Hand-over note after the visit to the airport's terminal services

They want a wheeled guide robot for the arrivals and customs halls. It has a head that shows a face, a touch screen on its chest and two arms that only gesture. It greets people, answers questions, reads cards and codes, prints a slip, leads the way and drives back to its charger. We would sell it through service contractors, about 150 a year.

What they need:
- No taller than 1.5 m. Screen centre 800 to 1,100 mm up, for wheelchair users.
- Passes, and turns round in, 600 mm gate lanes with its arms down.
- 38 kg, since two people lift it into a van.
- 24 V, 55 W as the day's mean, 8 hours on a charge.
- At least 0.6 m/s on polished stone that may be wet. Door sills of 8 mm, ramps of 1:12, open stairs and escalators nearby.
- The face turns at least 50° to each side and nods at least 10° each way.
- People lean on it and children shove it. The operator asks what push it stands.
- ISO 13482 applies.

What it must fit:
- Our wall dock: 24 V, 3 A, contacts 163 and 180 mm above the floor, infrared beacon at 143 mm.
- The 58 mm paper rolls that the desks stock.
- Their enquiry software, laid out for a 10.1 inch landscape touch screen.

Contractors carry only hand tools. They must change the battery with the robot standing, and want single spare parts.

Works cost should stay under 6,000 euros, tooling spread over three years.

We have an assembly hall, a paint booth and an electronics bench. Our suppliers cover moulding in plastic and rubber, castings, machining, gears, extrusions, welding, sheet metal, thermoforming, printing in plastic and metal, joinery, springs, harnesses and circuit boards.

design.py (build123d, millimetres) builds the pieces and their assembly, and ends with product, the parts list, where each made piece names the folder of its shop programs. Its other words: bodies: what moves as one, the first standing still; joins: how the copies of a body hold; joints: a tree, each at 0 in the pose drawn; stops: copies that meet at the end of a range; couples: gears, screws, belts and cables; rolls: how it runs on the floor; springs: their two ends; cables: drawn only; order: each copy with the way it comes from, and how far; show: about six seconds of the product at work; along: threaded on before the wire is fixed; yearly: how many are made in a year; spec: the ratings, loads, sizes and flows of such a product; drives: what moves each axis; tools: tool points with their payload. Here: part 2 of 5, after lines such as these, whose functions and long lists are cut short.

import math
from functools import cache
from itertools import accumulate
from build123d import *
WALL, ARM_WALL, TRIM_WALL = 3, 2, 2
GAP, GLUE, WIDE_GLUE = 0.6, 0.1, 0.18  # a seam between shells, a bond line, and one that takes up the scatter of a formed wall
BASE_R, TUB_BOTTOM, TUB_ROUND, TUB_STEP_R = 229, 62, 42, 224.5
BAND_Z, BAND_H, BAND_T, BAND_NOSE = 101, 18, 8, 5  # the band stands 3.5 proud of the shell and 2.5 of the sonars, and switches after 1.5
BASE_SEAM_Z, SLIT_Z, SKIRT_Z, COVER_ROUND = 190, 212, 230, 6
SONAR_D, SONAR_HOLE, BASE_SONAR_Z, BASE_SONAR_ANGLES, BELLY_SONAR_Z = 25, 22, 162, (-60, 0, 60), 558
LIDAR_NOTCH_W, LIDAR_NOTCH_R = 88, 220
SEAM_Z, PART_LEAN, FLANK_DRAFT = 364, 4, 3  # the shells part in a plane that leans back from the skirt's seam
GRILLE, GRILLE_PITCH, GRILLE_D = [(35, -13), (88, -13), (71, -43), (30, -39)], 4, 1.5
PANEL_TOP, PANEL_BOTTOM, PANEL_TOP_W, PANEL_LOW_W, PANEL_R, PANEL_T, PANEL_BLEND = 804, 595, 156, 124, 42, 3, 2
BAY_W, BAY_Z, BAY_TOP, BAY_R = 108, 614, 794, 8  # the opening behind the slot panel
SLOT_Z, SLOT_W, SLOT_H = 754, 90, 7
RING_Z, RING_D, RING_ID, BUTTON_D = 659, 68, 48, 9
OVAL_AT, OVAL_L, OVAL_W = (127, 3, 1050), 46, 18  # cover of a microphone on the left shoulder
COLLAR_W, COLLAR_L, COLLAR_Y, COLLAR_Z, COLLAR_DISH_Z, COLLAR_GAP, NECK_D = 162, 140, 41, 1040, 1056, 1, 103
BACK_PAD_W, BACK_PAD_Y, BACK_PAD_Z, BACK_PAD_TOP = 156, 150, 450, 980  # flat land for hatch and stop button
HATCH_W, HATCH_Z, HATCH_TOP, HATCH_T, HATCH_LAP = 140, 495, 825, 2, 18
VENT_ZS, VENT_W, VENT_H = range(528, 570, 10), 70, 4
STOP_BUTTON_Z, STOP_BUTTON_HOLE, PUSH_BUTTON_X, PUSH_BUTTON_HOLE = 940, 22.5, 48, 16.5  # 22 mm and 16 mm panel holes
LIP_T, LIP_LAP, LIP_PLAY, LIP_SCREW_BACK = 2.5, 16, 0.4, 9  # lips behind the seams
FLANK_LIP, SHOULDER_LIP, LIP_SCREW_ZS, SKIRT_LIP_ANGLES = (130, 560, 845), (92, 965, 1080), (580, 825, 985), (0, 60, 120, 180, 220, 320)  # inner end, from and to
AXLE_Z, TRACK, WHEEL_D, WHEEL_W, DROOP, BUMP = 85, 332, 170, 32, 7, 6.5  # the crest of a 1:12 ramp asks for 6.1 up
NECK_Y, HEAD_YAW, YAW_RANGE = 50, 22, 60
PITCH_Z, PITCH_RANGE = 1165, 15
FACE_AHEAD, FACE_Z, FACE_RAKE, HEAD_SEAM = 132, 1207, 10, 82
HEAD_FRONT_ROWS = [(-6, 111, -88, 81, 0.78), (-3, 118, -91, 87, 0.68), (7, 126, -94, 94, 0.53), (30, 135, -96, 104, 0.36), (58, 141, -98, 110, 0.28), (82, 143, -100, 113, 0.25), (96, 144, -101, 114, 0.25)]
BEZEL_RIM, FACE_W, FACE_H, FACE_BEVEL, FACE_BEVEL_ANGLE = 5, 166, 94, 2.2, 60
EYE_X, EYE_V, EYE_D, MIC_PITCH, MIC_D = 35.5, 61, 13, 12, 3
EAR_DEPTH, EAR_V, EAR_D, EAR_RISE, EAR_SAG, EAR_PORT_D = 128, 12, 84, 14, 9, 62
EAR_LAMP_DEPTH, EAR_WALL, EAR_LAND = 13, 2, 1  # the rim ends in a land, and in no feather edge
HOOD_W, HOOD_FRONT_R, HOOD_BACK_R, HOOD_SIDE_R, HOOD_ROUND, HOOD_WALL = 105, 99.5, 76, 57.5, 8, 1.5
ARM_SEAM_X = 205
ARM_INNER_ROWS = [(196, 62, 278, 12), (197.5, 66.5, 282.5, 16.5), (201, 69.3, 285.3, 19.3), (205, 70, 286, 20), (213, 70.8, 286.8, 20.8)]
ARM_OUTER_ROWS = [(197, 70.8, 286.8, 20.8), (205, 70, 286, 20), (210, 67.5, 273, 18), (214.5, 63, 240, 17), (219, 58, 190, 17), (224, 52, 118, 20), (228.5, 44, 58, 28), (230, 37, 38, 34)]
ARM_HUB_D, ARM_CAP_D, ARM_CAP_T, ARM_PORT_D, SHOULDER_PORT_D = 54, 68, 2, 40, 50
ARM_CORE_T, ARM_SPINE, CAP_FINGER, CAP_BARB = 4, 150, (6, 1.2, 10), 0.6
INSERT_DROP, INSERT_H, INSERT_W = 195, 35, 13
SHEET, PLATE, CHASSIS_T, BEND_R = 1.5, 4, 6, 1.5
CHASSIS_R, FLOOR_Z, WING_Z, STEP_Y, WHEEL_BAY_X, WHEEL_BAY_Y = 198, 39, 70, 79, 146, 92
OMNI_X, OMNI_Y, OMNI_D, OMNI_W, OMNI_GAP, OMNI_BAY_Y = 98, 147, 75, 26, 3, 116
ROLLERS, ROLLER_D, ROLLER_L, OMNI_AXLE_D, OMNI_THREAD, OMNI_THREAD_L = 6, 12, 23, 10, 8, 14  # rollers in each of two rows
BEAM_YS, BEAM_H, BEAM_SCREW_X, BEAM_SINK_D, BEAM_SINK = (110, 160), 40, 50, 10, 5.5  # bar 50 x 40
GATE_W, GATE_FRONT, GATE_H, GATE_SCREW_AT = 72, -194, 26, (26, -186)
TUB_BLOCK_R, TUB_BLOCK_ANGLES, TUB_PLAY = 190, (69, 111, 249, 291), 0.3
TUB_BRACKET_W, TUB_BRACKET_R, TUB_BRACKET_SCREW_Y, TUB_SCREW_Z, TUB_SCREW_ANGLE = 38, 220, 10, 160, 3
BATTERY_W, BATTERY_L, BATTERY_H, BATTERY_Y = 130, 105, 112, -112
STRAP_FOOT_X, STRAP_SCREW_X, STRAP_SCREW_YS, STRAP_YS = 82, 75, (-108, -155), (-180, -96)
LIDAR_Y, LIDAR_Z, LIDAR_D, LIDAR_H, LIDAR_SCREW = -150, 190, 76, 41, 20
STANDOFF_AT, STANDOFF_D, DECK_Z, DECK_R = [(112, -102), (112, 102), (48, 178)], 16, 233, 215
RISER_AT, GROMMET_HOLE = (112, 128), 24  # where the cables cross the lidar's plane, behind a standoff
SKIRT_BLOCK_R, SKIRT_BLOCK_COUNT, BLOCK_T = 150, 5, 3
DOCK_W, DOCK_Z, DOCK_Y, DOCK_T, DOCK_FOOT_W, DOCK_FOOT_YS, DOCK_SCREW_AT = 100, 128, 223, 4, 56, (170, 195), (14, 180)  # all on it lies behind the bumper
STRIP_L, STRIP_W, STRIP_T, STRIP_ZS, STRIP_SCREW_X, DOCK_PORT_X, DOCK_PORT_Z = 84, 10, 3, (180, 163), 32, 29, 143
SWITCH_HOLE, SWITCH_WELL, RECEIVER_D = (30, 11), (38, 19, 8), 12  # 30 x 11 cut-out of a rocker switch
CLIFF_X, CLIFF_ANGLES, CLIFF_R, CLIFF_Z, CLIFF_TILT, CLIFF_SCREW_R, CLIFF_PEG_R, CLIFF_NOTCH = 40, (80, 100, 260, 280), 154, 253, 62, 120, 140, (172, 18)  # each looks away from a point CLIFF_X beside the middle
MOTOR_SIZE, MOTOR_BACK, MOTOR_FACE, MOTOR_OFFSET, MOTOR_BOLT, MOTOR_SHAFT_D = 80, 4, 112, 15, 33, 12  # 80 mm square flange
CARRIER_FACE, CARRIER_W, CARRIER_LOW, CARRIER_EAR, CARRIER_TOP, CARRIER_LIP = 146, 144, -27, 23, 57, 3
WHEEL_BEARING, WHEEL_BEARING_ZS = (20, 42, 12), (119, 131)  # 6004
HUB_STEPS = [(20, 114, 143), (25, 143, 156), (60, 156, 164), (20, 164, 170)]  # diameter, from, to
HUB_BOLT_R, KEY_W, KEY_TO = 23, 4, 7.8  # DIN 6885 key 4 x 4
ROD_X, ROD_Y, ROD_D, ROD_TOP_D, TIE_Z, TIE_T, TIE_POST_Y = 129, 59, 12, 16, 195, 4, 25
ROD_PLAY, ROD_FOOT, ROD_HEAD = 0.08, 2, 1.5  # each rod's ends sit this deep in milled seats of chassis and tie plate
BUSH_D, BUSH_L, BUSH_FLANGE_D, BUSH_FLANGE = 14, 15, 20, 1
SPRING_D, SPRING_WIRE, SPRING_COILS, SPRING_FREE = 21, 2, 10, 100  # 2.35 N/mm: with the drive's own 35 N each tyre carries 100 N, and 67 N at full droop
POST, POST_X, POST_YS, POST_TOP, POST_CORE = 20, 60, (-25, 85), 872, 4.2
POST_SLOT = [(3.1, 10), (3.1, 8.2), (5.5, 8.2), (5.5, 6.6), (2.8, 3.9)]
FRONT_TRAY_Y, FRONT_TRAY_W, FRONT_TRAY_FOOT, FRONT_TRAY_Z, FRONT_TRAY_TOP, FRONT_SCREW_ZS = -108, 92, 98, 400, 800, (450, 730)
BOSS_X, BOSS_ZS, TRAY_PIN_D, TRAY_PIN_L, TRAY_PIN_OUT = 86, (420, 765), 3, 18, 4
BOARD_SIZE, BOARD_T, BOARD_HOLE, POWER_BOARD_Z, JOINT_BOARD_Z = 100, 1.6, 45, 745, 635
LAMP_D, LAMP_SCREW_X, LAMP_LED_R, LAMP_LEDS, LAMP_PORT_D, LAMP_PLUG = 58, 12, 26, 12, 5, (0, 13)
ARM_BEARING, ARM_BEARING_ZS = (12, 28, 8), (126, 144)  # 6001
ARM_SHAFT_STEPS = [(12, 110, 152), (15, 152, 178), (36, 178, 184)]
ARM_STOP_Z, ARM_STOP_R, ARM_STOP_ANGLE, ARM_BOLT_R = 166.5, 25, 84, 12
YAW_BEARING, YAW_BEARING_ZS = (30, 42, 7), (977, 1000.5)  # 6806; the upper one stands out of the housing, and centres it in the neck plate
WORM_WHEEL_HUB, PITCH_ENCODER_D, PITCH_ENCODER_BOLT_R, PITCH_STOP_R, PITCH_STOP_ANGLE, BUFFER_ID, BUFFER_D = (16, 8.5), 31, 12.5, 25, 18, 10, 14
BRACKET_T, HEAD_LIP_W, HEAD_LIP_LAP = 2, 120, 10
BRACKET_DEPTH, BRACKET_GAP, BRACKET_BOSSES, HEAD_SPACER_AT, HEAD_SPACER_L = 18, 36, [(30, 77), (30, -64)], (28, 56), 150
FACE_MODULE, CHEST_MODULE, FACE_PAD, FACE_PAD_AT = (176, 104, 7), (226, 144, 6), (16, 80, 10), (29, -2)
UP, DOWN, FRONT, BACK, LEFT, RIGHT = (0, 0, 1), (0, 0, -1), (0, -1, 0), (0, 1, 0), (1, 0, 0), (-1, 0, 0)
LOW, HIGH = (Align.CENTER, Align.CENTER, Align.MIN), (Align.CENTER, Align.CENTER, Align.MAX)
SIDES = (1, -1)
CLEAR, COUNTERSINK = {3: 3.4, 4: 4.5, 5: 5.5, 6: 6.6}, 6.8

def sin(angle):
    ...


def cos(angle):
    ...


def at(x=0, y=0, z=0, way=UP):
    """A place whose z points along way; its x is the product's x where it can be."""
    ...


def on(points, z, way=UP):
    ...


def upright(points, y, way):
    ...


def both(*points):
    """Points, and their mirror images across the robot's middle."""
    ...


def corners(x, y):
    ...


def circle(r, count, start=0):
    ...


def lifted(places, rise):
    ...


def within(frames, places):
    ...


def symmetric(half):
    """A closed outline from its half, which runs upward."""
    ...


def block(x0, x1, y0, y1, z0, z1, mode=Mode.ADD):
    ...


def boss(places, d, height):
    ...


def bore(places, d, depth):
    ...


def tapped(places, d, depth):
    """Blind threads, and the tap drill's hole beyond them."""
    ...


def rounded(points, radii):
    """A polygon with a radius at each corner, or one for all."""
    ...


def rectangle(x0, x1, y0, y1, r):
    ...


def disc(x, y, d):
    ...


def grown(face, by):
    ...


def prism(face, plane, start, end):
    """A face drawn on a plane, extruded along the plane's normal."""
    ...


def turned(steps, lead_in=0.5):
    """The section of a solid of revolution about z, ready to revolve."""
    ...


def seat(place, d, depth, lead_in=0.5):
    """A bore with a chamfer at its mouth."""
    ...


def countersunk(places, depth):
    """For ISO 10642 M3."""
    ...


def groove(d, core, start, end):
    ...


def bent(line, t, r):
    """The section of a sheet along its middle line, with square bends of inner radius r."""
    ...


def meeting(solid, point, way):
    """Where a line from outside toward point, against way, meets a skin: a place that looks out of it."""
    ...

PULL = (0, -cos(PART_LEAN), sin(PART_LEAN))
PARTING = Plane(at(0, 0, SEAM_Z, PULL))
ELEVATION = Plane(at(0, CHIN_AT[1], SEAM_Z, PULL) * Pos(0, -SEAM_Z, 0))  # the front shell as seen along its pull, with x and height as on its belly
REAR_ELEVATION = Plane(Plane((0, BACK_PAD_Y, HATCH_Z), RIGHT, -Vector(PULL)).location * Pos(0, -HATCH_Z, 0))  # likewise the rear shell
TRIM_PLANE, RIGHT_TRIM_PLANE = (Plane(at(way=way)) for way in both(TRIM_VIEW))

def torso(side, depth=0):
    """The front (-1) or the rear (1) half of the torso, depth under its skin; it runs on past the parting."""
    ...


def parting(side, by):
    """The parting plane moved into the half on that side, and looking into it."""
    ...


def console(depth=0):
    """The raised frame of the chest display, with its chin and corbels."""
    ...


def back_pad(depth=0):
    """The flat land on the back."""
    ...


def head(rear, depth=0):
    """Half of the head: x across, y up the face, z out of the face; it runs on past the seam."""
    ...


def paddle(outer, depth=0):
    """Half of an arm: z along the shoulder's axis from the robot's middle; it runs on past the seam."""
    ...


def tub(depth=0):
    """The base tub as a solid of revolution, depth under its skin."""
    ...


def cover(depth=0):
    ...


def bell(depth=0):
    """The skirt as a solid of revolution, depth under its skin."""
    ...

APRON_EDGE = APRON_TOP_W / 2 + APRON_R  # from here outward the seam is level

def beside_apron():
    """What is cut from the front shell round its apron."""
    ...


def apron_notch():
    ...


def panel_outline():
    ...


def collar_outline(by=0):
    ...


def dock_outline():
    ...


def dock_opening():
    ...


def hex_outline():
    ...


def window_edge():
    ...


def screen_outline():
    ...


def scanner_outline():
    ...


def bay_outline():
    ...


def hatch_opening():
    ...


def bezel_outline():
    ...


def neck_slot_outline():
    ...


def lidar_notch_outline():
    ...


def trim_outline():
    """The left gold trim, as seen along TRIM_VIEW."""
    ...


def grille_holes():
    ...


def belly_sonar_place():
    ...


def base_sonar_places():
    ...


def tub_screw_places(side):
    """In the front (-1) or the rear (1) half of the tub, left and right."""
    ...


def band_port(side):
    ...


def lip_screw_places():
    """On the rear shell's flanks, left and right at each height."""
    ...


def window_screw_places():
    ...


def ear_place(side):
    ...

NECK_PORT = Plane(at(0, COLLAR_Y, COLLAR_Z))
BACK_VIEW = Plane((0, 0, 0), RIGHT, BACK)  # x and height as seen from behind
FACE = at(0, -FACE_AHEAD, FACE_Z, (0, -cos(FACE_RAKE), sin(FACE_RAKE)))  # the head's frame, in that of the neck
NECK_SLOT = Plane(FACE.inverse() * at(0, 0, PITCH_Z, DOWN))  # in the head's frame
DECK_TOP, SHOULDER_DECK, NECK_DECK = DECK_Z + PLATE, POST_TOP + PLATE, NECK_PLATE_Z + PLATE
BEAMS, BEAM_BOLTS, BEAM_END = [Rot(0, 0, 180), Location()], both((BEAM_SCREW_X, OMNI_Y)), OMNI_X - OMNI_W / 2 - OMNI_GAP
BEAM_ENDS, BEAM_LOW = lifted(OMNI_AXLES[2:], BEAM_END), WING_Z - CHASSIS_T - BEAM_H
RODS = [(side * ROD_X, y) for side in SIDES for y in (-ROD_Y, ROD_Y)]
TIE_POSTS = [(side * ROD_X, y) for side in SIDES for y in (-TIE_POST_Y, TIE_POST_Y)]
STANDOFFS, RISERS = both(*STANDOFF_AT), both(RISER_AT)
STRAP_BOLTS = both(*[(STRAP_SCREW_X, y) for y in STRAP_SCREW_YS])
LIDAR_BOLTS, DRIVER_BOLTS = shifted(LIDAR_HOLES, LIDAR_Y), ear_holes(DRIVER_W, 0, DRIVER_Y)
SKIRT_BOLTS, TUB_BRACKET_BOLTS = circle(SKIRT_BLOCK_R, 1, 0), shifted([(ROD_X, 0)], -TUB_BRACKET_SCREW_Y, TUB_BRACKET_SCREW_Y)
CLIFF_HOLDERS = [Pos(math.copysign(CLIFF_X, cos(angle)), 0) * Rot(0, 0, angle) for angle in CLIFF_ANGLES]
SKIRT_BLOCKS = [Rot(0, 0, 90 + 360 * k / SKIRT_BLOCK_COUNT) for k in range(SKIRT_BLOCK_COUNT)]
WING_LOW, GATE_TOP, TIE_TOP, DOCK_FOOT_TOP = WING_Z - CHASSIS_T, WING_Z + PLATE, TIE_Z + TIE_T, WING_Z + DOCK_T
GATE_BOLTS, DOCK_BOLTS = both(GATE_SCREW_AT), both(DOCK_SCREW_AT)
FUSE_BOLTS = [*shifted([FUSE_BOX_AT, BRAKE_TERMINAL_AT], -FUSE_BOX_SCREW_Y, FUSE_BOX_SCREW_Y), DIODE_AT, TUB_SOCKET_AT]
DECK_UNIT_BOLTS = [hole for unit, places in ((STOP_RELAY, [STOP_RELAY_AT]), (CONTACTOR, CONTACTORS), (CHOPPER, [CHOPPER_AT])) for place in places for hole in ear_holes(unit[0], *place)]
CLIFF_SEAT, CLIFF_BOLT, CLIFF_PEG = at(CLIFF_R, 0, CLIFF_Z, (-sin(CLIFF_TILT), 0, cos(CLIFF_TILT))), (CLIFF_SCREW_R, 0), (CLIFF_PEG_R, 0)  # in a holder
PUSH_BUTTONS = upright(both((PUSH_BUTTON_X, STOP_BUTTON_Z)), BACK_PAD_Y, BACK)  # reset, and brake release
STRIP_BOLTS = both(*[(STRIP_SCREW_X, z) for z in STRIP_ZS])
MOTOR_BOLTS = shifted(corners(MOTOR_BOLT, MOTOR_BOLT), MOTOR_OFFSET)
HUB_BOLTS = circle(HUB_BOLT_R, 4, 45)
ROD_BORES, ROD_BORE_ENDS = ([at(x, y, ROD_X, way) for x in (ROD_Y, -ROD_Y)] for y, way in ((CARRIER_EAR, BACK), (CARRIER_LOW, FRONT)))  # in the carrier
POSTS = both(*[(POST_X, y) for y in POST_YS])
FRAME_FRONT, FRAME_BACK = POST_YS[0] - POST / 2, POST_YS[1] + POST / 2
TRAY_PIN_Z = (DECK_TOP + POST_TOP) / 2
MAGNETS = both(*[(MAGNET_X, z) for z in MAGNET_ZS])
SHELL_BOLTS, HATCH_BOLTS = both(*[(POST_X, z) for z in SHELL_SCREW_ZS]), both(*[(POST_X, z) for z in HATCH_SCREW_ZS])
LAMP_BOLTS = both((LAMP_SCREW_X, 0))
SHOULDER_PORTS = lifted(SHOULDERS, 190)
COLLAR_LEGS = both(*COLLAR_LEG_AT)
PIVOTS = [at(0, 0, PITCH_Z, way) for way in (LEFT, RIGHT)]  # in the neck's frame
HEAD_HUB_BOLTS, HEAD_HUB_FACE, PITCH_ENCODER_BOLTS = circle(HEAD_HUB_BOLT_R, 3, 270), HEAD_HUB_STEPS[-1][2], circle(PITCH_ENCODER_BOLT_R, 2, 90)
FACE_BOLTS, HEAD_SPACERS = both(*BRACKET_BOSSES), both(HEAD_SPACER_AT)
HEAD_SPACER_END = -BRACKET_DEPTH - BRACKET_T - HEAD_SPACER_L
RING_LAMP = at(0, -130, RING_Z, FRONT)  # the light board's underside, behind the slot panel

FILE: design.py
# ---------------------------------------------------------------- shells of the base
def tub_half(side):
    """It is drawn off level, forward (-1) or backward (1), with the robot standing."""
    with BuildPart() as shell:
        add(tub().split(Plane.XY.offset(TUB_BOTTOM)).split(Plane.XY.offset(BASE_SEAM_Z), Keep.BOTTOM))
        add(tub(WALL), mode=Mode.SUBTRACT)
        split(bisect_by=Plane(at(0, side * GAP / 2, 0, (0, side, 0))))
        countersunk(tub_screw_places(side), WALL + 1)
        bore([band_port(side)], 6, 15)  # for the contact strip's lead
    return shell.part


def make_front_tub():
    with BuildPart() as shell:
        add(tub_half(-1))
        bore(lifted(base_sonar_places(), 2), SONAR_HOLE, 10)
    return shell.part


def make_rear_tub():
    with BuildPart() as shell:
        add(tub_half(1))
        add(prism(dock_opening(), BACK_VIEW, CHASSIS_R, BASE_R + 5), mode=Mode.SUBTRACT)
    return shell.part


def make_base_cover():
    with BuildPart() as shell:
        add(cover().split(Plane.XY.offset(BASE_SEAM_Z + GAP)))
        add(cover(WALL), mode=Mode.SUBTRACT)
        add(prism(lidar_notch_outline(), Plane.XY, SLIT_Z - WALL - 1, SLIT_Z), mode=Mode.SUBTRACT)
        bore(on(STANDOFFS, SLIT_Z), STANDOFF_D + 2, WALL)
        bore(on(RISERS, SLIT_Z), GROMMET_HOLE, WALL)
        bore(on(TIE_POSTS, SLIT_Z), CLEAR[5], WALL)
    return shell.part


def make_lidar_mask():
    with BuildPart() as mask:
        with BuildSketch(Plane.XY.offset(SLIT_Z - WALL - GLUE - 2)):
            add(grown(lidar_notch_outline(), 10))
            Circle(LIDAR_NOTCH_R + 1.8, mode=Mode.INTERSECT)
            add(disc(0, LIDAR_Y, LIDAR_D + 4), mode=Mode.SUBTRACT)
        extrude(amount=2)
    return mask.part


def make_skirt():
    with BuildPart() as shell:
        add(bell().split(Plane.XY.offset(SKIRT_Z)).split(Plane.XY.offset(SEAM_Z - GAP / 2), Keep.BOTTOM))
        add(bell(WALL), mode=Mode.SUBTRACT)
        add(prism(apron_notch(), ELEVATION, -90, 100), mode=Mode.SUBTRACT)
    return shell.part


def make_tub_block():
    """Glued in the tub's round corner; its fork slides onto the chassis' edge."""
    low, high = WING_LOW - TUB_PLAY, WING_Z + TUB_PLAY
    foot, root = low - BLOCK_T, CHASSIS_R + TUB_PLAY
    with BuildPart() as part:
        block(CHASSIS_R + 2, BASE_R, -15, 15, foot, foot + 30)
        add(tub(WALL + GLUE + 2), mode=Mode.SUBTRACT)
        block(TUB_BLOCK_R, BASE_R, -9, 9, foot, high + BLOCK_T)
        add(prism(rounded([(CHASSIS_R, high), (BASE_R, high), (BASE_R, foot + 36)], 0), Plane.XZ, -1, 1))
        add(tub(WALL + GLUE), mode=Mode.INTERSECT)
        add(prism(rounded([(TUB_BLOCK_R, low - 1), (TUB_BLOCK_R + 2, low), (root, low), (root, high), (TUB_BLOCK_R + 2, high), (TUB_BLOCK_R, high + 1)], 0), Plane.XZ, -15, 15), mode=Mode.SUBTRACT)
    return part.part


def make_tub_bracket():
    """Reaches from a tie plate over the tyre; both halves of the tub lap on it and are screwed to it."""
    half, low, rim = TUB_BRACKET_W / 2, BAND_Z + BAND_H + 12, BASE_SEAM_Z - 1
    screws = lifted([tub_screw_places(side)[0] for side in SIDES], -WALL - GLUE)
    with BuildPart() as part:
        block(TUB_BRACKET_R, BASE_R, -half, half, low, rim)
        boss(lifted(screws, -10), 9, 11)
        add(prism(rounded([(WHEEL_BAY_X, TIE_TOP), (WHEEL_BAY_X, TIE_Z), (CHASSIS_R, rim - 4), (TUB_BRACKET_R, low), (TUB_BRACKET_R, TIE_TOP)], 0), Plane.XZ, -1.5, 1.5))
        add(tub(WALL + GLUE), mode=Mode.INTERSECT)
        block(TUB_BRACKET_R - BLOCK_T, TUB_BRACKET_R + 1, -half, half, rim - 12, TIE_TOP + PLATE)
        block(ROD_X - 9, TUB_BRACKET_R, -half, half, TIE_TOP, TIE_TOP + PLATE)
        bore(on(TUB_BRACKET_BOLTS, TIE_TOP + PLATE), CLEAR[4], PLATE)
        bore(lifted(screws, 1), 4, 9)  # for heat-set inserts M3
    return part.part


def make_skirt_lip():
    """Glued inside the skirt's rim; the torso's shells lap over it."""
    with BuildPart() as lip:
        for play, low, high in ((GLUE, SEAM_Z - LIP_LAP, SEAM_Z - GAP), (LIP_PLAY, SEAM_Z - 2, SEAM_Z + LIP_LAP / 2)):
            band = prism(rectangle(SKIRT_BLOCK_R, BASE_R, -20, 20, 0), Plane.XY, low, high)
            add((band & bell(WALL + play)).cut(bell(WALL + LIP_PLAY + LIP_T)))
    return lip.part


def make_skirt_block():
    """Glued in the skirt in a jig that has the deck's holes, so that any skirt fits any deck."""
    with BuildPart() as part:
        block(SKIRT_BLOCK_R, BASE_R, -15, 15, DECK_TOP, DECK_TOP + 22)
        add(bell(WALL + GLUE + 2), mode=Mode.SUBTRACT)
        block(SKIRT_BLOCK_R - 7, BASE_R, -9, 9, DECK_TOP, DECK_TOP + BLOCK_T)
        add(prism(rounded([(SKIRT_BLOCK_R + 7, DECK_TOP), (BASE_R, DECK_TOP), (BASE_R, DECK_TOP + 30)], 0), Plane.XZ, -1, 1))
        add(bell(WALL + GLUE), mode=Mode.INTERSECT)
        bore(on(SKIRT_BOLTS, DECK_TOP + BLOCK_T), CLEAR[4] + 1, BLOCK_T)
    return part.part


def make_dock_panel():
    """Stands on the chassis and looks through the rear tub. It insulates the charging strips, and holds socket, receiver and, in a well, the main switch."""
    (front, back), half, inner = DOCK_FOOT_YS, DOCK_FOOT_W / 2, DOCK_Y - DOCK_T
    (width, height, depth), around = SWITCH_WELL, lambda w, h: rectangle(DOCK_PORT_X - w / 2, DOCK_PORT_X + w / 2, DOCK_PORT_Z - h / 2, DOCK_PORT_Z + h / 2, 0)
    with BuildPart() as panel:
        add(prism(dock_outline(), BACK_VIEW, inner, DOCK_Y))
        add(prism(around(width + 4, height + 4), BACK_VIEW, DOCK_Y - depth - 2, inner))
        block(-half, half, front, back, WING_Z, DOCK_FOOT_TOP)
        block(-half, half, back - BLOCK_T, back, WING_Z, DOCK_Z)
        block(-half, half, back - BLOCK_T, inner, DOCK_Z, DOCK_Z + BLOCK_T)
        add([prism(rounded([(front, DOCK_FOOT_TOP), (back, DOCK_FOOT_TOP), (inner - 4, DOCK_Z), (back - BLOCK_T, DOCK_Z)], 0), Plane.YZ, x, x + BLOCK_T) for x in (-half, half - BLOCK_T)])
        add(prism(rounded([(back, DOCK_Z), (inner, DOCK_Z), (inner, STRIP_ZS[1])], 0), Plane.YZ, RECEIVER_D, RECEIVER_D + BLOCK_T))
        add([prism(around(width, height), BACK_VIEW, DOCK_Y - depth, DOCK_Y), prism(around(*SWITCH_HOLE), BACK_VIEW, DOCK_Y - depth - 2, DOCK_Y)], mode=Mode.SUBTRACT)
        bore(on(DOCK_BOLTS, DOCK_FOOT_TOP), CLEAR[4], DOCK_T)
        bore(upright(STRIP_BOLTS, DOCK_Y, BACK), CLEAR[3], DOCK_T)
        bore(upright([(DOCK_PORT_X, DOCK_PORT_Z)], DOCK_Y, BACK), 8.4, DOCK_T)
        bore(upright([(0, DOCK_PORT_Z)], DOCK_Y, BACK), RECEIVER_D + 0.2, DOCK_T)
    return panel.part


def make_charging_strip():
    with BuildPart() as strip:
        with BuildSketch():
            RectangleRounded(STRIP_L, STRIP_W, 3)
        extrude(amount=STRIP_T)
        countersunk(on(both((STRIP_SCREW_X, 0)), STRIP_T), STRIP_T)
    return strip.part


# ---------------------------------------------------------------- shells of the torso
def cut_ports():
    """Each shell has half of the ports for the shoulders and of that for the collar."""
    bore(SHOULDER_PORTS, SHOULDER_PORT_D, 30)
    add(prism(collar_outline(COLLAR_GAP), NECK_PORT, -8, 40), mode=Mode.SUBTRACT)


def laid(shell, view):
    """A formed piece in its own frame, with z along its pull."""
    with BuildPart() as part:
        add(view.to_local_coords(shell))
    return part.part


@cache
def front_room():
    return torso(-1, WALL).fuse(console(WALL))


@cache
def rear_room():
    return torso(1, WALL).fuse(back_pad(WALL))


def make_front_shell():
    with BuildPart() as shell:
        add(torso(-1).fuse(console()).split(parting(-1, GAP / 2)))
        add(front_room(), mode=Mode.SUBTRACT)
        add([prism(beside_apron(), ELEVATION, -200, 100), *[Solid.make_box(BASE_R, 2 * BASE_R, 150, Plane((x, -BASE_R, SEAM_Z + GAP / 2 - 150))) for x in (APRON_EDGE + 4, -APRON_EDGE - 4 - BASE_R)]], mode=Mode.SUBTRACT)
        cut_ports()
        add([prism(outline, ELEVATION, -75, 60) for outline in (screen_outline(), scanner_outline(), hex_outline(), bay_outline())], mode=Mode.SUBTRACT)
        bore(lifted([belly_sonar_place()], 2), SONAR_HOLE, 10)
        bore(lifted(grille_holes(), 2), GRILLE_D, 8)
    return laid(shell.part, ELEVATION)


def make_rear_shell():
    with BuildPart() as shell:
        add(torso(1).fuse(back_pad()).split(parting(1, GAP / 2)).split(Plane.XY.offset(SEAM_Z + GAP / 2)))
        add(rear_room(), mode=Mode.SUBTRACT)
        cut_ports()
        add(prism(hatch_opening(), REAR_ELEVATION, -35, 10), mode=Mode.SUBTRACT)
        bore(upright(SHELL_BOLTS + HATCH_BOLTS, BACK_PAD_Y, BACK), CLEAR[5], WALL + 1)
        bore(upright([(0, STOP_BUTTON_Z)], BACK_PAD_Y, BACK), STOP_BUTTON_HOLE, WALL + 1)
        bore(PUSH_BUTTONS, PUSH_BUTTON_HOLE, WALL + 1)
        bore(lifted(lip_screw_places(), 2), CLEAR[5], WALL + 3)
    return laid(shell.part, REAR_ELEVATION)


def make_hatch():
    with BuildPart() as hatch:
        with BuildSketch():
            add(rectangle(-HATCH_W / 2, HATCH_W / 2, HATCH_Z, HATCH_TOP, 12))
            with Locations(*[(0, z) for z in VENT_ZS]):
                SlotOverall(VENT_W, VENT_H, mode=Mode.SUBTRACT)
        extrude(amount=HATCH_T)
        bore(on(HATCH_BOLTS, HATCH_T), CLEAR[5], HATCH_T)
    return hatch.part


@cache
def shell_boss(z):
    """Screwed to the front tray from behind; the front shell is then glued onto it, so that their holes agree."""
    foot = FRAME_FRONT - SHEET
    with BuildPart() as part:
        boss([at(BOSS_X, foot, z, FRONT)], 13, 120)
        skin = meeting(torso(-1, WALL + GLUE), (BOSS_X, 0, z), FRONT)
        boss([skin * Pos(0, 0, -6)], 32, 12)
        add(torso(-1, WALL + GLUE), mode=Mode.INTERSECT)
        bore([at(BOSS_X, foot, z, BACK)], 5, 10)  # for a heat-set insert M4
    return part.part


def mirrored(shape):
    with BuildPart() as part:
        add(shape)
        mirror(about=Plane.YZ, mode=Mode.REPLACE)
    return part.part


def make_left_lower_boss():
    return shell_boss(BOSS_ZS[0])


def make_right_lower_boss():
    return mirrored(shell_boss(BOSS_ZS[0]))


def make_left_upper_boss():
    return shell_boss(BOSS_ZS[1])


def make_right_upper_boss():
    return mirrored(shell_boss(BOSS_ZS[1]))


@cache
def seam_lip(inner, low, high):
    """Screwed in the rear shell's left edge, and glued to the front shell as the two are closed, so that their holes agree."""
    region = rectangle(inner, BASE_R, low - SEAM_Z, high - SEAM_Z, 0)
    screws = lifted([place for place in lip_screw_places()[::2] if low < place.position.Z < high], -WALL - WIDE_GLUE)
    with BuildPart() as lip:
        for side, play, start, end in ((-1, GLUE, GAP / 2, LIP_LAP), (-1, LIP_T / 2, -3, 3), (1, WIDE_GLUE, -LIP_LAP, -GAP / 2)):
            add((prism(region, PARTING, start, end) & torso(side, WALL + play)).cut(torso(side, WALL + play + LIP_T)))
        boss(lifted(screws, -10), 11, 9)
        bore(lifted(screws, 1), 5, 9)  # for heat-set inserts M4
    return lip.part


def make_left_flank_lip():
    return seam_lip(*FLANK_LIP)


def make_right_flank_lip():
    return mirrored(seam_lip(*FLANK_LIP))


def make_left_shoulder_lip():
    return seam_lip(*SHOULDER_LIP)


def make_right_shoulder_lip():
    return mirrored(seam_lip(*SHOULDER_LIP))


@cache
def make_left_trim():
    with BuildPart() as trim:
        add(prism(trim_outline(), TRIM_PLANE, 150, 400))
        add(torso(-1, -WIDE_GLUE - TRIM_WALL), mode=Mode.INTERSECT)
        add(torso(-1, -WIDE_GLUE), mode=Mode.SUBTRACT)
    return laid(trim.part, TRIM_PLANE)


def make_right_trim():
    return mirrored(make_left_trim())


def make_depth_window():
    with BuildPart() as window:
        add(prism(window_edge(), ELEVATION, -45, 40))
        add(torso(-1), mode=Mode.INTERSECT)
        add(torso(-1, WALL), mode=Mode.SUBTRACT)
        bore(lifted(window_screw_places(), 1), CLEAR[4], WALL + 2)
    return laid(window.part, ELEVATION)


def make_window_frame():
    """Glued behind the depth window's opening; the window is screwed on it."""
    screws = lifted(window_screw_places(), -WALL - GLUE)
    with BuildPart() as frame:
        add(prism(grown(hex_outline(), 8).cut(grown(hex_outline(), -4)).face(), ELEVATION, -45, 40))
        add(torso(-1, WALL + GLUE + LIP_T), mode=Mode.SUBTRACT)
        boss(lifted(screws, -10), 12, 11)
        add(torso(-1, WALL + GLUE), mode=Mode.INTERSECT)
        bore(lifted(screws, 1), 5, 9)  # for heat-set inserts M4
    return frame.part

def make_slot_panel():
    """Lies on the belly over the printer's bay; four pegs set it in the bay, and four magnets hold it to the front tray."""
    with BuildPart() as panel:
        loft([ELEVATION.offset(rise) * grown(panel_outline(), by) for rise, by in ((-16, 4), (32, -4))], ruled=True)
        add(torso(-1, -GAP), mode=Mode.SUBTRACT)
        for x, v in both((BAY_W / 2 - BAY_R, BAY_Z + BAY_R), (BAY_W / 2 - BAY_R, BAY_TOP - BAY_R)):
            boss([at(*meeting(torso(-1, WALL), ELEVATION.from_local_coords((x, v)), PULL).position, PULL)], 2 * (BAY_R - 1), 8)
        boss(upright(MAGNETS, FRONT_TRAY_Y, FRONT), 12, 40)
        boss([RING_LAMP * Pos(x, y, BOARD_T) for x, y in LAMP_BOLTS], 6, 12)
        boss([RING_LAMP * Pos(0, 0, BOARD_T + 2.5)], RING_D + 4, 12)
        add(torso(-1, -GLUE - PANEL_T), mode=Mode.INTERSECT)
        fillet(panel.faces().sort_by_distance((0, -BASE_R, RING_Z))[0].edges(), PANEL_BLEND)
        add(console(-GAP), mode=Mode.SUBTRACT)
        bore(upright(MAGNETS, FRONT_TRAY_Y, BACK), 8.2, 3)
        bore([RING_LAMP * at(x, y, BOARD_T, DOWN) for x, y in LAMP_BOLTS], 1.7, 6)
        add(prism(disc(0, 0, RING_D).cut(disc(0, 0, RING_ID)).face(), Plane(RING_LAMP), BOARD_T + 4, 20), mode=Mode.SUBTRACT)
        bore([RING_LAMP * Pos(x, y, 20) for x, y in circle((RING_D + RING_ID) / 4, LAMP_LEDS)], 8, 20)  # ways for the light
        bore([RING_LAMP * Pos(0, 0, 20)], BUTTON_D + 2 * GLUE, 20)
        add(prism(rectangle(-SLOT_W / 2, SLOT_W / 2, SLOT_Z - SLOT_H / 2, SLOT_Z + SLOT_H / 2, 1), ELEVATION, -30, 40), mode=Mode.SUBTRACT)
    return panel.part


def make_light_ring():
    with BuildPart() as ring:
        add(prism(disc(0, 0, RING_D - 4 * GLUE).cut(disc(0, 0, RING_ID + 4 * GLUE)).face(), Plane(RING_LAMP), BOARD_T + 4 + GLUE, 20))
        add(torso(-1, -GLUE - PANEL_T), mode=Mode.INTERSECT)
    return ring.part


def make_microphone_cover():
    place = Plane(meeting(torso(-1), OVAL_AT, UP))
    with BuildPart() as part:
        add(prism(rectangle(-OVAL_L / 2, OVAL_L / 2, -OVAL_W / 2, OVAL_W / 2, OVAL_W / 2 - 0.5), place, -8, 4))
        add(torso(-1, -GLUE - TRIM_WALL), mode=Mode.INTERSECT)
        add(torso(-1, -GLUE), mode=Mode.SUBTRACT)
        bore([place.location * Pos(x, 0, 4) for x in (-12, 0, 12)], 2, 12)
    return part.part


def make_collar():
    """A dish from the shoulders' opening to the neck. It stands on the neck plate, so that both torso shells come off round it."""
    turns = [10 * k + 5 for k in range(36)]
    rim = [(COLLAR_W / 2 * cos(a), COLLAR_Y + COLLAR_L / 2 * sin(a)) for a in turns]
    heights = {(round(abs(x), 3), round(y, 3)): meeting(torso(1 if y > NECK_Y else -1), (x, y, COLLAR_Z), UP).position.Z for x, y in rim if x > 0}

    def dish(inset, foot):
        outer = [((COLLAR_W / 2 - inset) * cos(a), COLLAR_Y + (COLLAR_L / 2 - inset) * sin(a)) for a in turns]
        rings = [[(x, y, foot) for x, y in outer], [(*point, heights[round(abs(x), 3), round(y, 3)] - inset - GAP) for point, (x, y) in zip(outer, rim)],
                 [((NECK_D / 2 - inset) * cos(a), NECK_Y + (NECK_D / 2 - inset) * sin(a), COLLAR_DISH_Z - inset) for a in turns]]
        return Solid.make_loft([Wire([Edge.make_spline(ring, periodic=True, parameters=list(range(len(ring) + 1)))]) for ring in rings], ruled=True)

    with BuildPart() as collar:
        add(dish(0, COLLAR_Z))
        add(dish(2.5, COLLAR_Z - 1), mode=Mode.SUBTRACT)
        add([Solid.make_cylinder(4, PITCH_Z - NECK_DECK, Plane((x, y, NECK_DECK))) & dish(0.5, NECK_DECK) for x, y in COLLAR_LEGS])
        bore(on(COLLAR_LEGS, NECK_DECK, DOWN), 4, 9)  # for heat-set inserts M3
        bore([at(0, NECK_Y, PITCH_Z)], NECK_D + 4, PITCH_Z - COLLAR_Z)
    return collar.part


# ---------------------------------------------------------------- head
FACE_BEVEL_Z = -HEAD_FRONT_ROWS[0][0] - FACE_BEVEL


def make_head_front():
    with BuildPart() as shell:
        add(head(False).split(Plane.XY.offset(GAP / 2 - HEAD_SEAM)))
        add(head(False, WALL), mode=Mode.SUBTRACT)
        add(prism(bezel_outline(), Plane.XY, -5, 15), mode=Mode.SUBTRACT)
        loft([Plane.XY.offset(FACE_BEVEL_Z + rise) * grown(bezel_outline(), rise * sin(FACE_BEVEL_ANGLE) / cos(FACE_BEVEL_ANGLE)) for rise in (-0.3, FACE_BEVEL + 0.3)], ruled=True, mode=Mode.SUBTRACT)
        add(prism(neck_slot_outline(), NECK_SLOT, 20, 120), mode=Mode.SUBTRACT)
    return shell.part


def make_head_rear():
    with BuildPart() as shell:
        add(head(True).split(Plane.XY.offset(-GAP / 2 - HEAD_SEAM), Keep.BOTTOM))
        add(head(True, WALL), mode=Mode.SUBTRACT)
        add(prism(neck_slot_outline(), NECK_SLOT, 20, 120), mode=Mode.SUBTRACT)
        bore([ear_place(side) * Pos(0, 0, 5) for side in SIDES], EAR_PORT_D, 25)
        bore(on(HEAD_SPACERS, HEAD_SPACER_END, UP), 10, 80)
    return shell.part


def lens_outline():
    with BuildSketch() as outline:
        add(grown(bezel_outline(), -BEZEL_RIM))
        add(rectangle(-BASE_R, BASE_R, FACE_H / 2 + 2.5, BASE_R, 0), mode=Mode.SUBTRACT)
    return outline.sketch.face()


FACE_LEVEL = -HEAD_FRONT_ROWS[0][0] - WALL - GLUE  # the bezel's front, behind the shell's wall


def make_face_bezel():
    """The gold frame of the face: it carries lens, display and cameras, and joins the front shell to the head bracket."""
    with BuildPart() as bezel:
        extrude(Plane.XY.offset(FACE_LEVEL) * grown(bezel_outline(), 4), -5, UP)
        block(-38, 38, 68, BRACKET_BOSSES[0][1] + 4, FACE_LEVEL - 2.5, FACE_LEVEL - 7)
        boss(on(FACE_BOLTS, -BRACKET_DEPTH), 8, BRACKET_DEPTH + FACE_LEVEL - 4)
        for x, v, back in ((FACE_MODULE[0] / 2, 0, BEZEL_BACK - FACE_MODULE[2]), (EYE_X + 10, EYE_V, BEZEL_BACK - 8)):  # clips for display and camera bar
            clip = [(x + 0.2, FACE_LEVEL - 4), (x + 2, FACE_LEVEL - 4), (x + 2, back - 2.6), (x + 1, back - 2.6), (x - 0.5, back - 1.1), (x - 0.5, back - GLUE), (x + 0.2, back - GLUE)]
            add([prism(rounded([(side * u, z) for u, z in clip], 0), Plane.XZ, -v - 5, 5 - v) for side in SIDES])
        add(head(False, WALL + GLUE), mode=Mode.INTERSECT)
        extrude(Plane.XY.offset(FACE_LEVEL) * grown(lens_outline(), GLUE), -2 - GLUE, UP, mode=Mode.SUBTRACT)
        block(-FACE_W / 2, FACE_W / 2, -FACE_H / 2, FACE_H / 2, 5, -5, Mode.SUBTRACT)
        bore(on(both((EYE_X, EYE_V)), 5), EYE_D + 0.4, 10)
        bore(on([(k * MIC_PITCH, EYE_V) for k in (-1, 0, 1)], 5), MIC_D, 10)
        bore(on(FACE_BOLTS, -BRACKET_DEPTH, DOWN), 4, 9)  # for heat-set inserts M3
    return bezel.part


def make_face_lens():
    """The black mask round the face display."""
    with BuildPart() as lens:
        with BuildSketch(Plane.XY.offset(FACE_LEVEL)):
            add(lens_outline())
            add(rounded(symmetric([(FACE_W / 2, -FACE_H / 2), (FACE_W / 2, FACE_H / 2 - 8), (FACE_W / 2 - 9, FACE_H / 2)]), 0), mode=Mode.SUBTRACT)
        extrude(amount=-2)
    return lens.part


def make_head_lip():
    """Glued under the crown of the front shell; the rear shell laps over it."""
    with BuildPart() as lip:
        for rear, play, start, end in ((False, GLUE, -HEAD_SEAM, HEAD_LIP_LAP - HEAD_SEAM), (True, WIDE_GLUE, -HEAD_SEAM - HEAD_LIP_LAP, 1 - HEAD_SEAM)):
            band = prism(rectangle(-HEAD_LIP_W / 2, HEAD_LIP_W / 2, EYE_V, BASE_R, 0), Plane.XY, start, end)
            add((band & head(rear, WALL + play)).cut(head(rear, WALL + play + 2.5)))
    return lip.part


def make_head_anchor():
    """Glued in the rear head shell; two screws draw it onto the head's spacers."""
    with BuildPart() as anchor:
        boss(on(HEAD_SPACERS, HEAD_SPACER_END, DOWN), 15, 70)
        block(-HEAD_SPACER_AT[0], HEAD_SPACER_AT[0], HEAD_SPACER_AT[1] - 2, HEAD_SPACER_AT[1] + 2, HEAD_SPACER_END - 10, HEAD_SPACER_END - 70)
        boss([meeting(head(True, WALL + GLUE), (x, v, -HEAD_SEAM), DOWN) * Pos(0, 0, -4) for x, v in HEAD_SPACERS], 34, 10)
        add(head(True, WALL + GLUE), mode=Mode.INTERSECT)
        bore(on(HEAD_SPACERS, HEAD_SPACER_END), CLEAR[4], 4)
        bore(on(HEAD_SPACERS, HEAD_SPACER_END - 4), 10, 70)
    return anchor.part


def ear_outline(centre, radius):
    """Seen along its axis: where the dome stands EAR_LAND over its seat on the head."""
    plane = Plane(ear_place(1))
    cap = (centre * Solid.make_sphere(radius)).split(plane.offset(-2 * EAR_SAG)).cut(head(True, -WIDE_GLUE - EAR_LAND))
    rim = cap.edges().sort_by(SortBy.LENGTH)[-1]
    spots = [plane.to_local_coords(rim.position_at(k / 24)) for k in range(24)]
    return Face(Wire([Edge.make_spline([(spot.X, spot.Y, 0) for spot in spots], periodic=True)]))


@cache
def make_left_ear():
    """A dome that the light board behind it shines through."""
    rise, foot = EAR_RISE + EAR_SAG, BOARD_T - EAR_LAMP_DEPTH
    radius = ((EAR_D / 2) ** 2 + rise ** 2) / (2 * rise)
    centre = ear_place(1) * Pos(0, 0, EAR_RISE - radius)
    with BuildPart() as ear:
        with Locations(centre):
            Sphere(radius)
            Sphere(radius - EAR_WALL, mode=Mode.SUBTRACT)
        add(prism(ear_outline(centre, radius), Plane(ear_place(1)), -2 * EAR_SAG, 2 * EAR_RISE), mode=Mode.INTERSECT)
        add(head(True, -WIDE_GLUE), mode=Mode.SUBTRACT)
        boss([ear_place(1) * Pos(x, y, foot) for x, y in LAMP_BOLTS], 6, EAR_RISE - foot - 2.5)
        bore([ear_place(1) * at(x, y, foot, DOWN) for x, y in LAMP_BOLTS], 1.7, 6)
    return ear.part


def make_right_ear():
    return mirrored(make_left_ear())


@cache
def make_left_head_bracket():
    """An angle from the pitch pin to the face; one notch in its leg ends the nod on a rubber buffer, the other clears the hood."""
    reach = FACE.inverse() * Pos(0, 0, PITCH_Z)
    side_view = Plane(FACE.inverse() * PIVOTS[0])  # x toward the back, y up
    web = [side_view.to_local_coords(Vector(0, v, 0)) for v in (BRACKET_BOSSES[1][1] - 8, BRACKET_BOSSES[0][1] + 7)]
    jaw = lambda r, side: (side * (r * sin(PITCH_STOP_ANGLE) + BUFFER_D / 2 * cos(PITCH_STOP_ANGLE)), BUFFER_D / 2 * sin(PITCH_STOP_ANGLE) - r * cos(PITCH_STOP_ANGLE))
    x, back = HEAD_HUB_FACE + BRACKET_T / 2, reach.position.Z - 40
    with BuildPart() as bracket:
        add(prism(bent([(BRACKET_GAP / 2, -BRACKET_DEPTH - BRACKET_T / 2), (x, -BRACKET_DEPTH - BRACKET_T / 2), (x, back)], BRACKET_T, BRACKET_T), Plane.XZ, -100, 100))
        lower, upper = (side_view.to_local_coords(Vector(0, v, -BRACKET_DEPTH - 14)) for v in (BRACKET_BOSSES[1][1] - 8, BRACKET_BOSSES[0][1] + 7))
        leg = [(web[0].X, web[0].Y), (lower.X, lower.Y), (-HOOD_FRONT_R - 4, 2), (8 - HOOD_FRONT_R, 2), (-50, jaw(32, 1)[1]), jaw(32, -1), jaw(19, -1), jaw(19, 1), jaw(32, 1), (24, jaw(32, 1)[1]), (24, 16), (upper.X, upper.Y), (web[1].X, web[1].Y)]
        add(prism(rounded(leg, (0, 0, 4, 4, 10, 1, 1, 1, 1, 3, 12, 0, 0)), side_view, -60, 60), mode=Mode.INTERSECT)
        bore(on(FACE_BOLTS, 0), CLEAR[3], 30)
        bore(on(HEAD_SPACERS, 0), 5.4, 30)  # for self-clinching nuts M4
        bore([FACE.inverse() * PIVOTS[0] * Pos(u, v, 60) for u, v in HEAD_HUB_BOLTS], CLEAR[3], 120)
    return bracket.part


def make_right_head_bracket():
    return mirrored(make_left_head_bracket())


# ---------------------------------------------------------------- arms
def make_arm_inner():
    with BuildPart() as shell:
        add(paddle(False).split(Plane.XY.offset(ARM_SEAM_X - WIDE_GLUE / 2), Keep.BOTTOM))
        add(paddle(False, ARM_WALL), mode=Mode.SUBTRACT)
        bore([at(z=ARM_SEAM_X)], ARM_HUB_D + 0.5, 20)
    return shell.part


def make_arm_outer():
    with BuildPart() as shell:
        add(paddle(True).split(Plane.XY.offset(ARM_SEAM_X + WIDE_GLUE / 2)))
        add(paddle(True, ARM_WALL), mode=Mode.SUBTRACT)
        bore([at(z=ARM_OUTER_ROWS[-1][0] + 1)], ARM_PORT_D + 5, 10)
    return shell.part


ARM_FLANGE_D, ARM_FLANGE_Z, ARM_SEAT = ARM_SHAFT_STEPS[-1]


def make_arm_core():
    """The hub that shows between torso and arm, and the spine on which both arm shells are glued."""
    floor, top = ARM_INNER_ROWS[0][0] + ARM_WALL + GLUE, ARM_OUTER_ROWS[-1][0]
    roof, tube, back = top - ARM_WALL - GLUE, ARM_PORT_D + 4, ARM_SEAT + ARM_CORE_T
    with BuildPart() as core:
        revolve(turned([(SHOULDER_PORT_D - 3, ARM_FLANGE_Z - 2, ARM_SEAT + 2), (ARM_HUB_D, ARM_SEAT + 2, floor), (ARM_HUB_D + 14, floor, floor + 2),
                        (tube, floor + 2, roof - 2), (tube + 10, roof - 2, roof), (tube, roof, top + WIDE_GLUE)]), Axis.Z)
        with BuildSketch(Plane.XY.offset(floor)):
            Polygon(*symmetric([(4, -ARM_SPINE), (10, -ARM_HUB_D / 2)]), align=None)
        extrude(amount=1.5)
        with BuildSketch(Plane.YZ):
            Polygon((-ARM_PORT_D / 2, floor), (-ARM_PORT_D / 2, floor + 16), (-ARM_SPINE, floor + 3), (-ARM_SPINE, floor), align=None)
        extrude(amount=1, both=True)
        seat(at(z=ARM_FLANGE_Z - 2, way=DOWN), ARM_FLANGE_D + 0.4, ARM_SEAT - ARM_FLANGE_Z + 2)
        bore([at(z=top + 1)], ARM_PORT_D, top + 1 - back)
        bore([at(z=floor)], ARM_HUB_D - 4, floor - back)
        bore(on(circle(ARM_BOLT_R, 4, 45), back), CLEAR[4], ARM_CORE_T)
        with Locations((0, 0, top + WIDE_GLUE - CAP_FINGER[2] + CAP_BARB + 0.1)), PolarLocations(ARM_PORT_D / 2, 3, 90):  # windows for the cap's barbs
            Box(6, CAP_FINGER[0] + 1, 4, align=HIGH, mode=Mode.SUBTRACT)
    return core.part


def make_arm_cap():
    """Snaps into the core by three fingers, and is prised off to reach the arm's screws."""
    (width, thick, length), back, r = CAP_FINGER, ARM_OUTER_ROWS[-1][0] + WIDE_GLUE, ARM_PORT_D / 2 - 0.3
    barb = CAP_BARB + 0.3
    section = [(r - thick, back), (r, back), (r, back - length + barb), (r + barb, back - length), (r, back - length - 2), (r - thick, back - length - 2)]
    finger = Solid.revolve(Plane.XZ * rounded(section, 0), 360, Axis.Z) & Solid.make_box(ARM_PORT_D, width, 2 * length, Plane((0, -width / 2, back - 2 * length)))
    with BuildPart() as cap:
        boss([at(z=back)], ARM_CAP_D, ARM_CAP_T)
        with PolarLocations(0, 3, 90):
            add(finger)
    return cap.part


@cache
def make_right_insert():
    """The dark pad on the arm's front edge."""
    _, r, reach, tip = ARM_INNER_ROWS[-2]
    flank = math.degrees(math.asin((r - tip) / (reach - tip)))
    with BuildPart() as pad:
        with Locations(Rot(0, 0, -flank) * Pos(r - 4.2, -INSERT_DROP * cos(flank) + 9, ARM_SEAM_X - 0.5)):
            Box(11, INSERT_H, INSERT_W)
        fillet(pad.edges(), 1)
        add(paddle(True, -GLUE).split(Plane.XY.offset(ARM_SEAM_X)), mode=Mode.SUBTRACT)
        add(paddle(False, -GLUE).split(Plane.XY.offset(ARM_SEAM_X), Keep.BOTTOM), mode=Mode.SUBTRACT)
    return pad.part


def make_left_insert():
    return mirrored(make_right_insert())


# ---------------------------------------------------------------- chassis and wheel drives
def chassis_threads():
    return on(STRAP_BOLTS + GATE_BOLTS + DOCK_BOLTS + DRIVER_BOLTS, WING_Z)


def beam_threads():
    return within(BEAMS, on(BEAM_BOLTS, WING_Z))


def make_chassis():
    floor, wing = FLOOR_Z - CHASSIS_T / 2, WING_Z - CHASSIS_T / 2
    with BuildPart() as chassis:
        add(prism(bent([(-BASE_R, wing), (-STEP_Y, wing), (-STEP_Y, floor), (STEP_Y, floor), (STEP_Y, wing), (BASE_R, wing)], CHASSIS_T, CHASSIS_T), Plane.YZ, -BASE_R, BASE_R))
        with BuildSketch():
            Circle(CHASSIS_R)
            add([rectangle(side * WHEEL_BAY_X, side * BASE_R, -WHEEL_BAY_Y, WHEEL_BAY_Y, 5) for side in SIDES], mode=Mode.SUBTRACT)
            add([rectangle(side * BEAM_END, side * (2 * OMNI_X - BEAM_END), end * OMNI_BAY_Y, end * BASE_R, 4) for side, end in corners(1, 1)], mode=Mode.SUBTRACT)
        extrude(amount=WING_Z, mode=Mode.INTERSECT)
        bore(on(RODS, FLOOR_Z) + on(STANDOFFS, WING_Z), CLEAR[6], CHASSIS_T)
        bore(on(RODS, FLOOR_Z), ROD_D, ROD_FOOT)
        bore(on(FUSE_BOLTS, WING_Z), CLEAR[4], CHASSIS_T)
        bore(chassis_threads(), 4, CHASSIS_T)
        bore(beam_threads(), 5, CHASSIS_T)
    return chassis.part


def make_axle_beam():
    """The rear one; the front one is its like. An omni wheel's axle screws into each end; it is solid, to keep the robot's weight low."""
    with BuildPart() as beam:
        block(-BEAM_END, BEAM_END, *BEAM_YS, BEAM_LOW, WING_LOW)
        tapped(BEAM_ENDS, OMNI_THREAD, OMNI_THREAD_L + 2)
        bore(on(BEAM_BOLTS, BEAM_LOW, DOWN), CLEAR[5], BEAM_H)
        bore(on(BEAM_BOLTS, BEAM_LOW, DOWN), BEAM_SINK_D, BEAM_SINK)
    return beam.part


def make_battery_tray():
    """Open to the front, where the battery slides out."""
    y0, y1, z = BATTERY_Y - BATTERY_L / 2, BATTERY_Y + BATTERY_L / 2 + BEND_R + SHEET / 2, WING_Z + SHEET / 2
    with BuildPart() as tray:
        add(prism(bent([(y0, z), (y1, z), (y1, z + 20)], SHEET, BEND_R), Plane.YZ, -STRAP_FOOT_X, STRAP_FOOT_X))
        bore(on(STRAP_BOLTS, WING_Z + SHEET), CLEAR[4], SHEET)
    return tray.part


def make_battery_gate():
    """Shuts the battery in."""
    lip, foot = BATTERY_Y - BATTERY_L / 2 - 0.5 - PLATE / 2, WING_Z + PLATE / 2
    with BuildPart() as gate:
        add(prism(bent([(GATE_FRONT, foot), (lip, foot), (lip, WING_Z + GATE_H)], PLATE, PLATE), Plane.YZ, -GATE_W / 2, GATE_W / 2))
        bore(on(GATE_BOLTS, GATE_TOP), CLEAR[4], PLATE)
    return gate.part


def make_battery_strap():
    """Holds the battery down in its tray, and carries the lidar."""
    x, foot, top = BATTERY_W / 2 + 0.5 + SHEET / 2, WING_Z + 1.5 * SHEET, LIDAR_Z - SHEET / 2
    with BuildPart() as strap:
        add(prism(bent([(-STRAP_FOOT_X, foot), (-x, foot), (-x, top), (x, top), (x, foot), (STRAP_FOOT_X, foot)], SHEET, BEND_R), Plane.XZ, -STRAP_YS[1], -STRAP_YS[0]))
        rear = BATTERY_Y - BATTERY_L / 2 + 1
        add(prism(rounded([(rear, 0), (rear, top - 70), (STRAP_YS[0], top - 20), (STRAP_YS[0] - 1, top - 20), (STRAP_YS[0] - 1, 0)], 0), Plane.YZ, -BASE_R, BASE_R), mode=Mode.SUBTRACT)
        bore(on(STRAP_BOLTS, foot + SHEET), CLEAR[4], 2 * SHEET)
        bore(on(LIDAR_BOLTS, LIDAR_Z), CLEAR[3], SHEET)
    return strap.part


def carrier_outline():
    half = [(CARRIER_W / 2, CARRIER_LOW), (CARRIER_W / 2, CARRIER_EAR), (MOTOR_SIZE / 2, CARRIER_EAR), (MOTOR_SIZE / 2, CARRIER_TOP)]
    return rounded(symmetric(half), (3, 3, 7.5, 5, 5, 7.5, 3, 3))


def make_wheel_carrier():
    _, outside, _ = WHEEL_BEARING
    length = CARRIER_FACE - MOTOR_FACE
    with BuildPart() as carrier:
        extrude(Plane.XY.offset(MOTOR_FACE) * carrier_outline(), length, UP)
        seat(at(z=MOTOR_FACE, way=DOWN), outside, length - CARRIER_LIP)
        bore([at(z=CARRIER_FACE)], outside - 6, length)
        bore(on(MOTOR_BOLTS, CARRIER_FACE), CLEAR[5], length)
        bore(on(MOTOR_BOLTS, CARRIER_FACE), 10, 6)
        for mouth in ROD_BORES + ROD_BORE_ENDS:
            seat(mouth, BUSH_D, CARRIER_EAR - CARRIER_LOW)
    return carrier.part


HUB_GROOVE = (19, WHEEL_BEARING_ZS[0] - 1.3, WHEEL_BEARING_ZS[0])  # DIN 471 ring 20
KEY_SCREW = at(HUB_STEPS[1][0] / 2, 0, CARRIER_FACE + 4, LEFT)


def make_wheel_hub():
    (d, start, _), _, (_, back, face), (_, _, end) = HUB_STEPS
    with BuildPart() as hub:
        revolve(turned(HUB_STEPS), Axis.Z)
        groove(d, *HUB_GROOVE)
        seat(at(z=start, way=DOWN), MOTOR_SHAFT_D, end - start)
        block(0, KEY_TO, -KEY_W / 2, KEY_W / 2, start, end, Mode.SUBTRACT)
        bore(on(HUB_BOLTS, face), 5, face - back)
        bore([KEY_SCREW], 4, HUB_STEPS[1][0] / 2)
    return hub.part


def spacer_sizes(bearing, start, end):
    """The steps and the bore of a ring between outer bearing rings."""
    return [(bearing[1] - 0.2, start, end)], bearing[1] - 4.5


WHEEL_SPACER = spacer_sizes(WHEEL_BEARING, MOTOR_FACE, WHEEL_BEARING_ZS[0])
ARM_SPACER, YAW_SPACER = (spacer_sizes(bearing, low + bearing[2], high) for bearing, (low, high) in ((ARM_BEARING, ARM_BEARING_ZS), (YAW_BEARING, YAW_BEARING_ZS)))


def spacer(steps, inside):
    (_, start, end), = steps
    with BuildPart() as ring:
        revolve(turned(steps), Axis.Z)
        bore([at(z=end)], inside, end - start)
    return ring.part


def make_wheel_spacer():
    return spacer(*WHEEL_SPACER)


EAR_LOW, EAR_TOP = AXLE_Z + CARRIER_LOW, AXLE_Z + CARRIER_EAR
SPRING_Z = EAR_TOP + BUSH_FLANGE
ROD_STEPS = [(ROD_D - ROD_PLAY, FLOOR_Z - ROD_FOOT, SPRING_Z + BUMP), (ROD_TOP_D, SPRING_Z + BUMP, TIE_Z - 1), (ROD_D - ROD_PLAY, TIE_Z - 1, TIE_Z + ROD_HEAD)]


def pillar(steps, thread):
    """A turned post that is tapped at both ends."""
    with BuildPart() as part:
        revolve(turned(steps), Axis.Z)
        tapped([at(z=steps[0][1], way=DOWN), at(z=steps[-1][2])], thread, 2 * thread + 2)
    return part.part


def make_guide_rod():
    return pillar(ROD_STEPS, 6)


def make_spring():
    """The room that its coils take as fitted."""
    with BuildPart() as spring:
        boss([at()], SPRING_D, TIE_Z - SPRING_Z)
        bore([at(way=DOWN)], SPRING_D - 2 * SPRING_WIRE, TIE_Z - SPRING_Z)
    return spring.part


ROD_HEADS, TIE_THREADS = on([(0, -ROD_Y), (0, ROD_Y)], 0, DOWN), on([(0, side * y) for y in (TIE_POST_Y, TUB_BRACKET_SCREW_Y) for side in SIDES], TIE_T)


def make_tie_plate():
    with BuildPart() as plate:
        extrude(rectangle(-14, 14, -ROD_Y - 14, ROD_Y + 14, 6), TIE_T, UP)
        bore(ROD_HEADS, CLEAR[6], TIE_T)
        bore(ROD_HEADS, ROD_D, ROD_HEAD)
        bore(TIE_THREADS, 4, TIE_T)
    return plate.part


STANDOFF_STEPS = [(STANDOFF_D, WING_Z, DECK_Z)]


def make_deck_standoff():
    return pillar(STANDOFF_STEPS, 6)


# ---------------------------------------------------------------- frame
def deck_threads():
    return within(SKIRT_BLOCKS, on(SKIRT_BOLTS, DECK_TOP)) + within(CLIFF_HOLDERS, on([CLIFF_BOLT], DECK_TOP)) + on(DECK_UNIT_BOLTS, DECK_TOP)


def make_deck():
    start, width = CLIFF_NOTCH
    with BuildPart() as deck:
        boss([at(z=DECK_Z)], 2 * DECK_R, PLATE)
        add([holder * prism(rectangle(start, BASE_R, -width / 2, width / 2, 3), Plane.XY, DECK_Z, DECK_TOP) for holder in CLIFF_HOLDERS], mode=Mode.SUBTRACT)
        bore(on(STANDOFFS, DECK_TOP), CLEAR[6], PLATE)
        bore(on(POSTS, DECK_TOP), CLEAR[5], PLATE)
        bore(within(CLIFF_HOLDERS, on([CLIFF_PEG], DECK_TOP)), CLEAR[4], PLATE)
        bore(on(RISERS, DECK_TOP), GROMMET_HOLE, PLATE)
        bore([at(0, LIDAR_Y, DECK_TOP)], LIDAR_D + 4, PLATE)  # the lidar is changed through it
        bore(deck_threads(), 4, PLATE)
    return deck.part


CLIFF_GRIP = 5


def make_sensor_holder():
    """A leaning plate for a floor sensor; a peg in the deck aims it."""
    def level(depth, z):
        return CLIFF_R + (z - CLIFF_Z + depth / cos(CLIFF_TILT)) * cos(CLIFF_TILT) / sin(CLIFF_TILT), z

    top = [(point.X, point.Z) for point in ((CLIFF_SEAT * Pos(10, 0, -depth)).position for depth in (CLIFF_GRIP, 0))]
    section = [(CLIFF_SCREW_R - 7, DECK_TOP + PLATE), (CLIFF_SCREW_R - 7, DECK_TOP), level(CLIFF_GRIP, DECK_TOP), *top, level(0, DECK_TOP + PLATE)]
    with BuildPart() as holder:
        add(prism(rounded(section, 0), Plane.XZ, -10, 10))
        boss(on([CLIFF_PEG], DECK_TOP, DOWN), CLEAR[4] - 0.4, PLATE - 1)
        bore(on([CLIFF_BOLT], DECK_TOP + PLATE), CLEAR[4], PLATE)
        bore([CLIFF_SEAT], 12.3, CLIFF_GRIP)
    return holder.part


def post_outline():
    side = [(POST / 2, POST / 2 - 1), (POST / 2 - 1, POST / 2), *POST_SLOT, *[(-x, y) for x, y in reversed(POST_SLOT)]]
    return [(round(x * cos(a) - y * sin(a), 3), round(x * sin(a) + y * cos(a), 3)) for a in (0, 90, 180, 270) for x, y in side]


POST_ENDS, POST_PIN = [at(z=DECK_TOP, way=DOWN), at(z=POST_TOP)], at(0, POST / 2, TRAY_PIN_Z, BACK)


def make_frame_post():
    with BuildPart() as post:
        extrude(Plane.XY.offset(DECK_TOP) * rounded(post_outline(), 0), POST_TOP - DECK_TOP, UP)
        bore([at(z=POST_TOP)], POST_CORE, POST_TOP - DECK_TOP)
        bore(POST_ENDS, 5, 15)
        bore([POST_PIN], TRAY_PIN_D, POST)  # for the pin on which a tray hangs
    return post.part
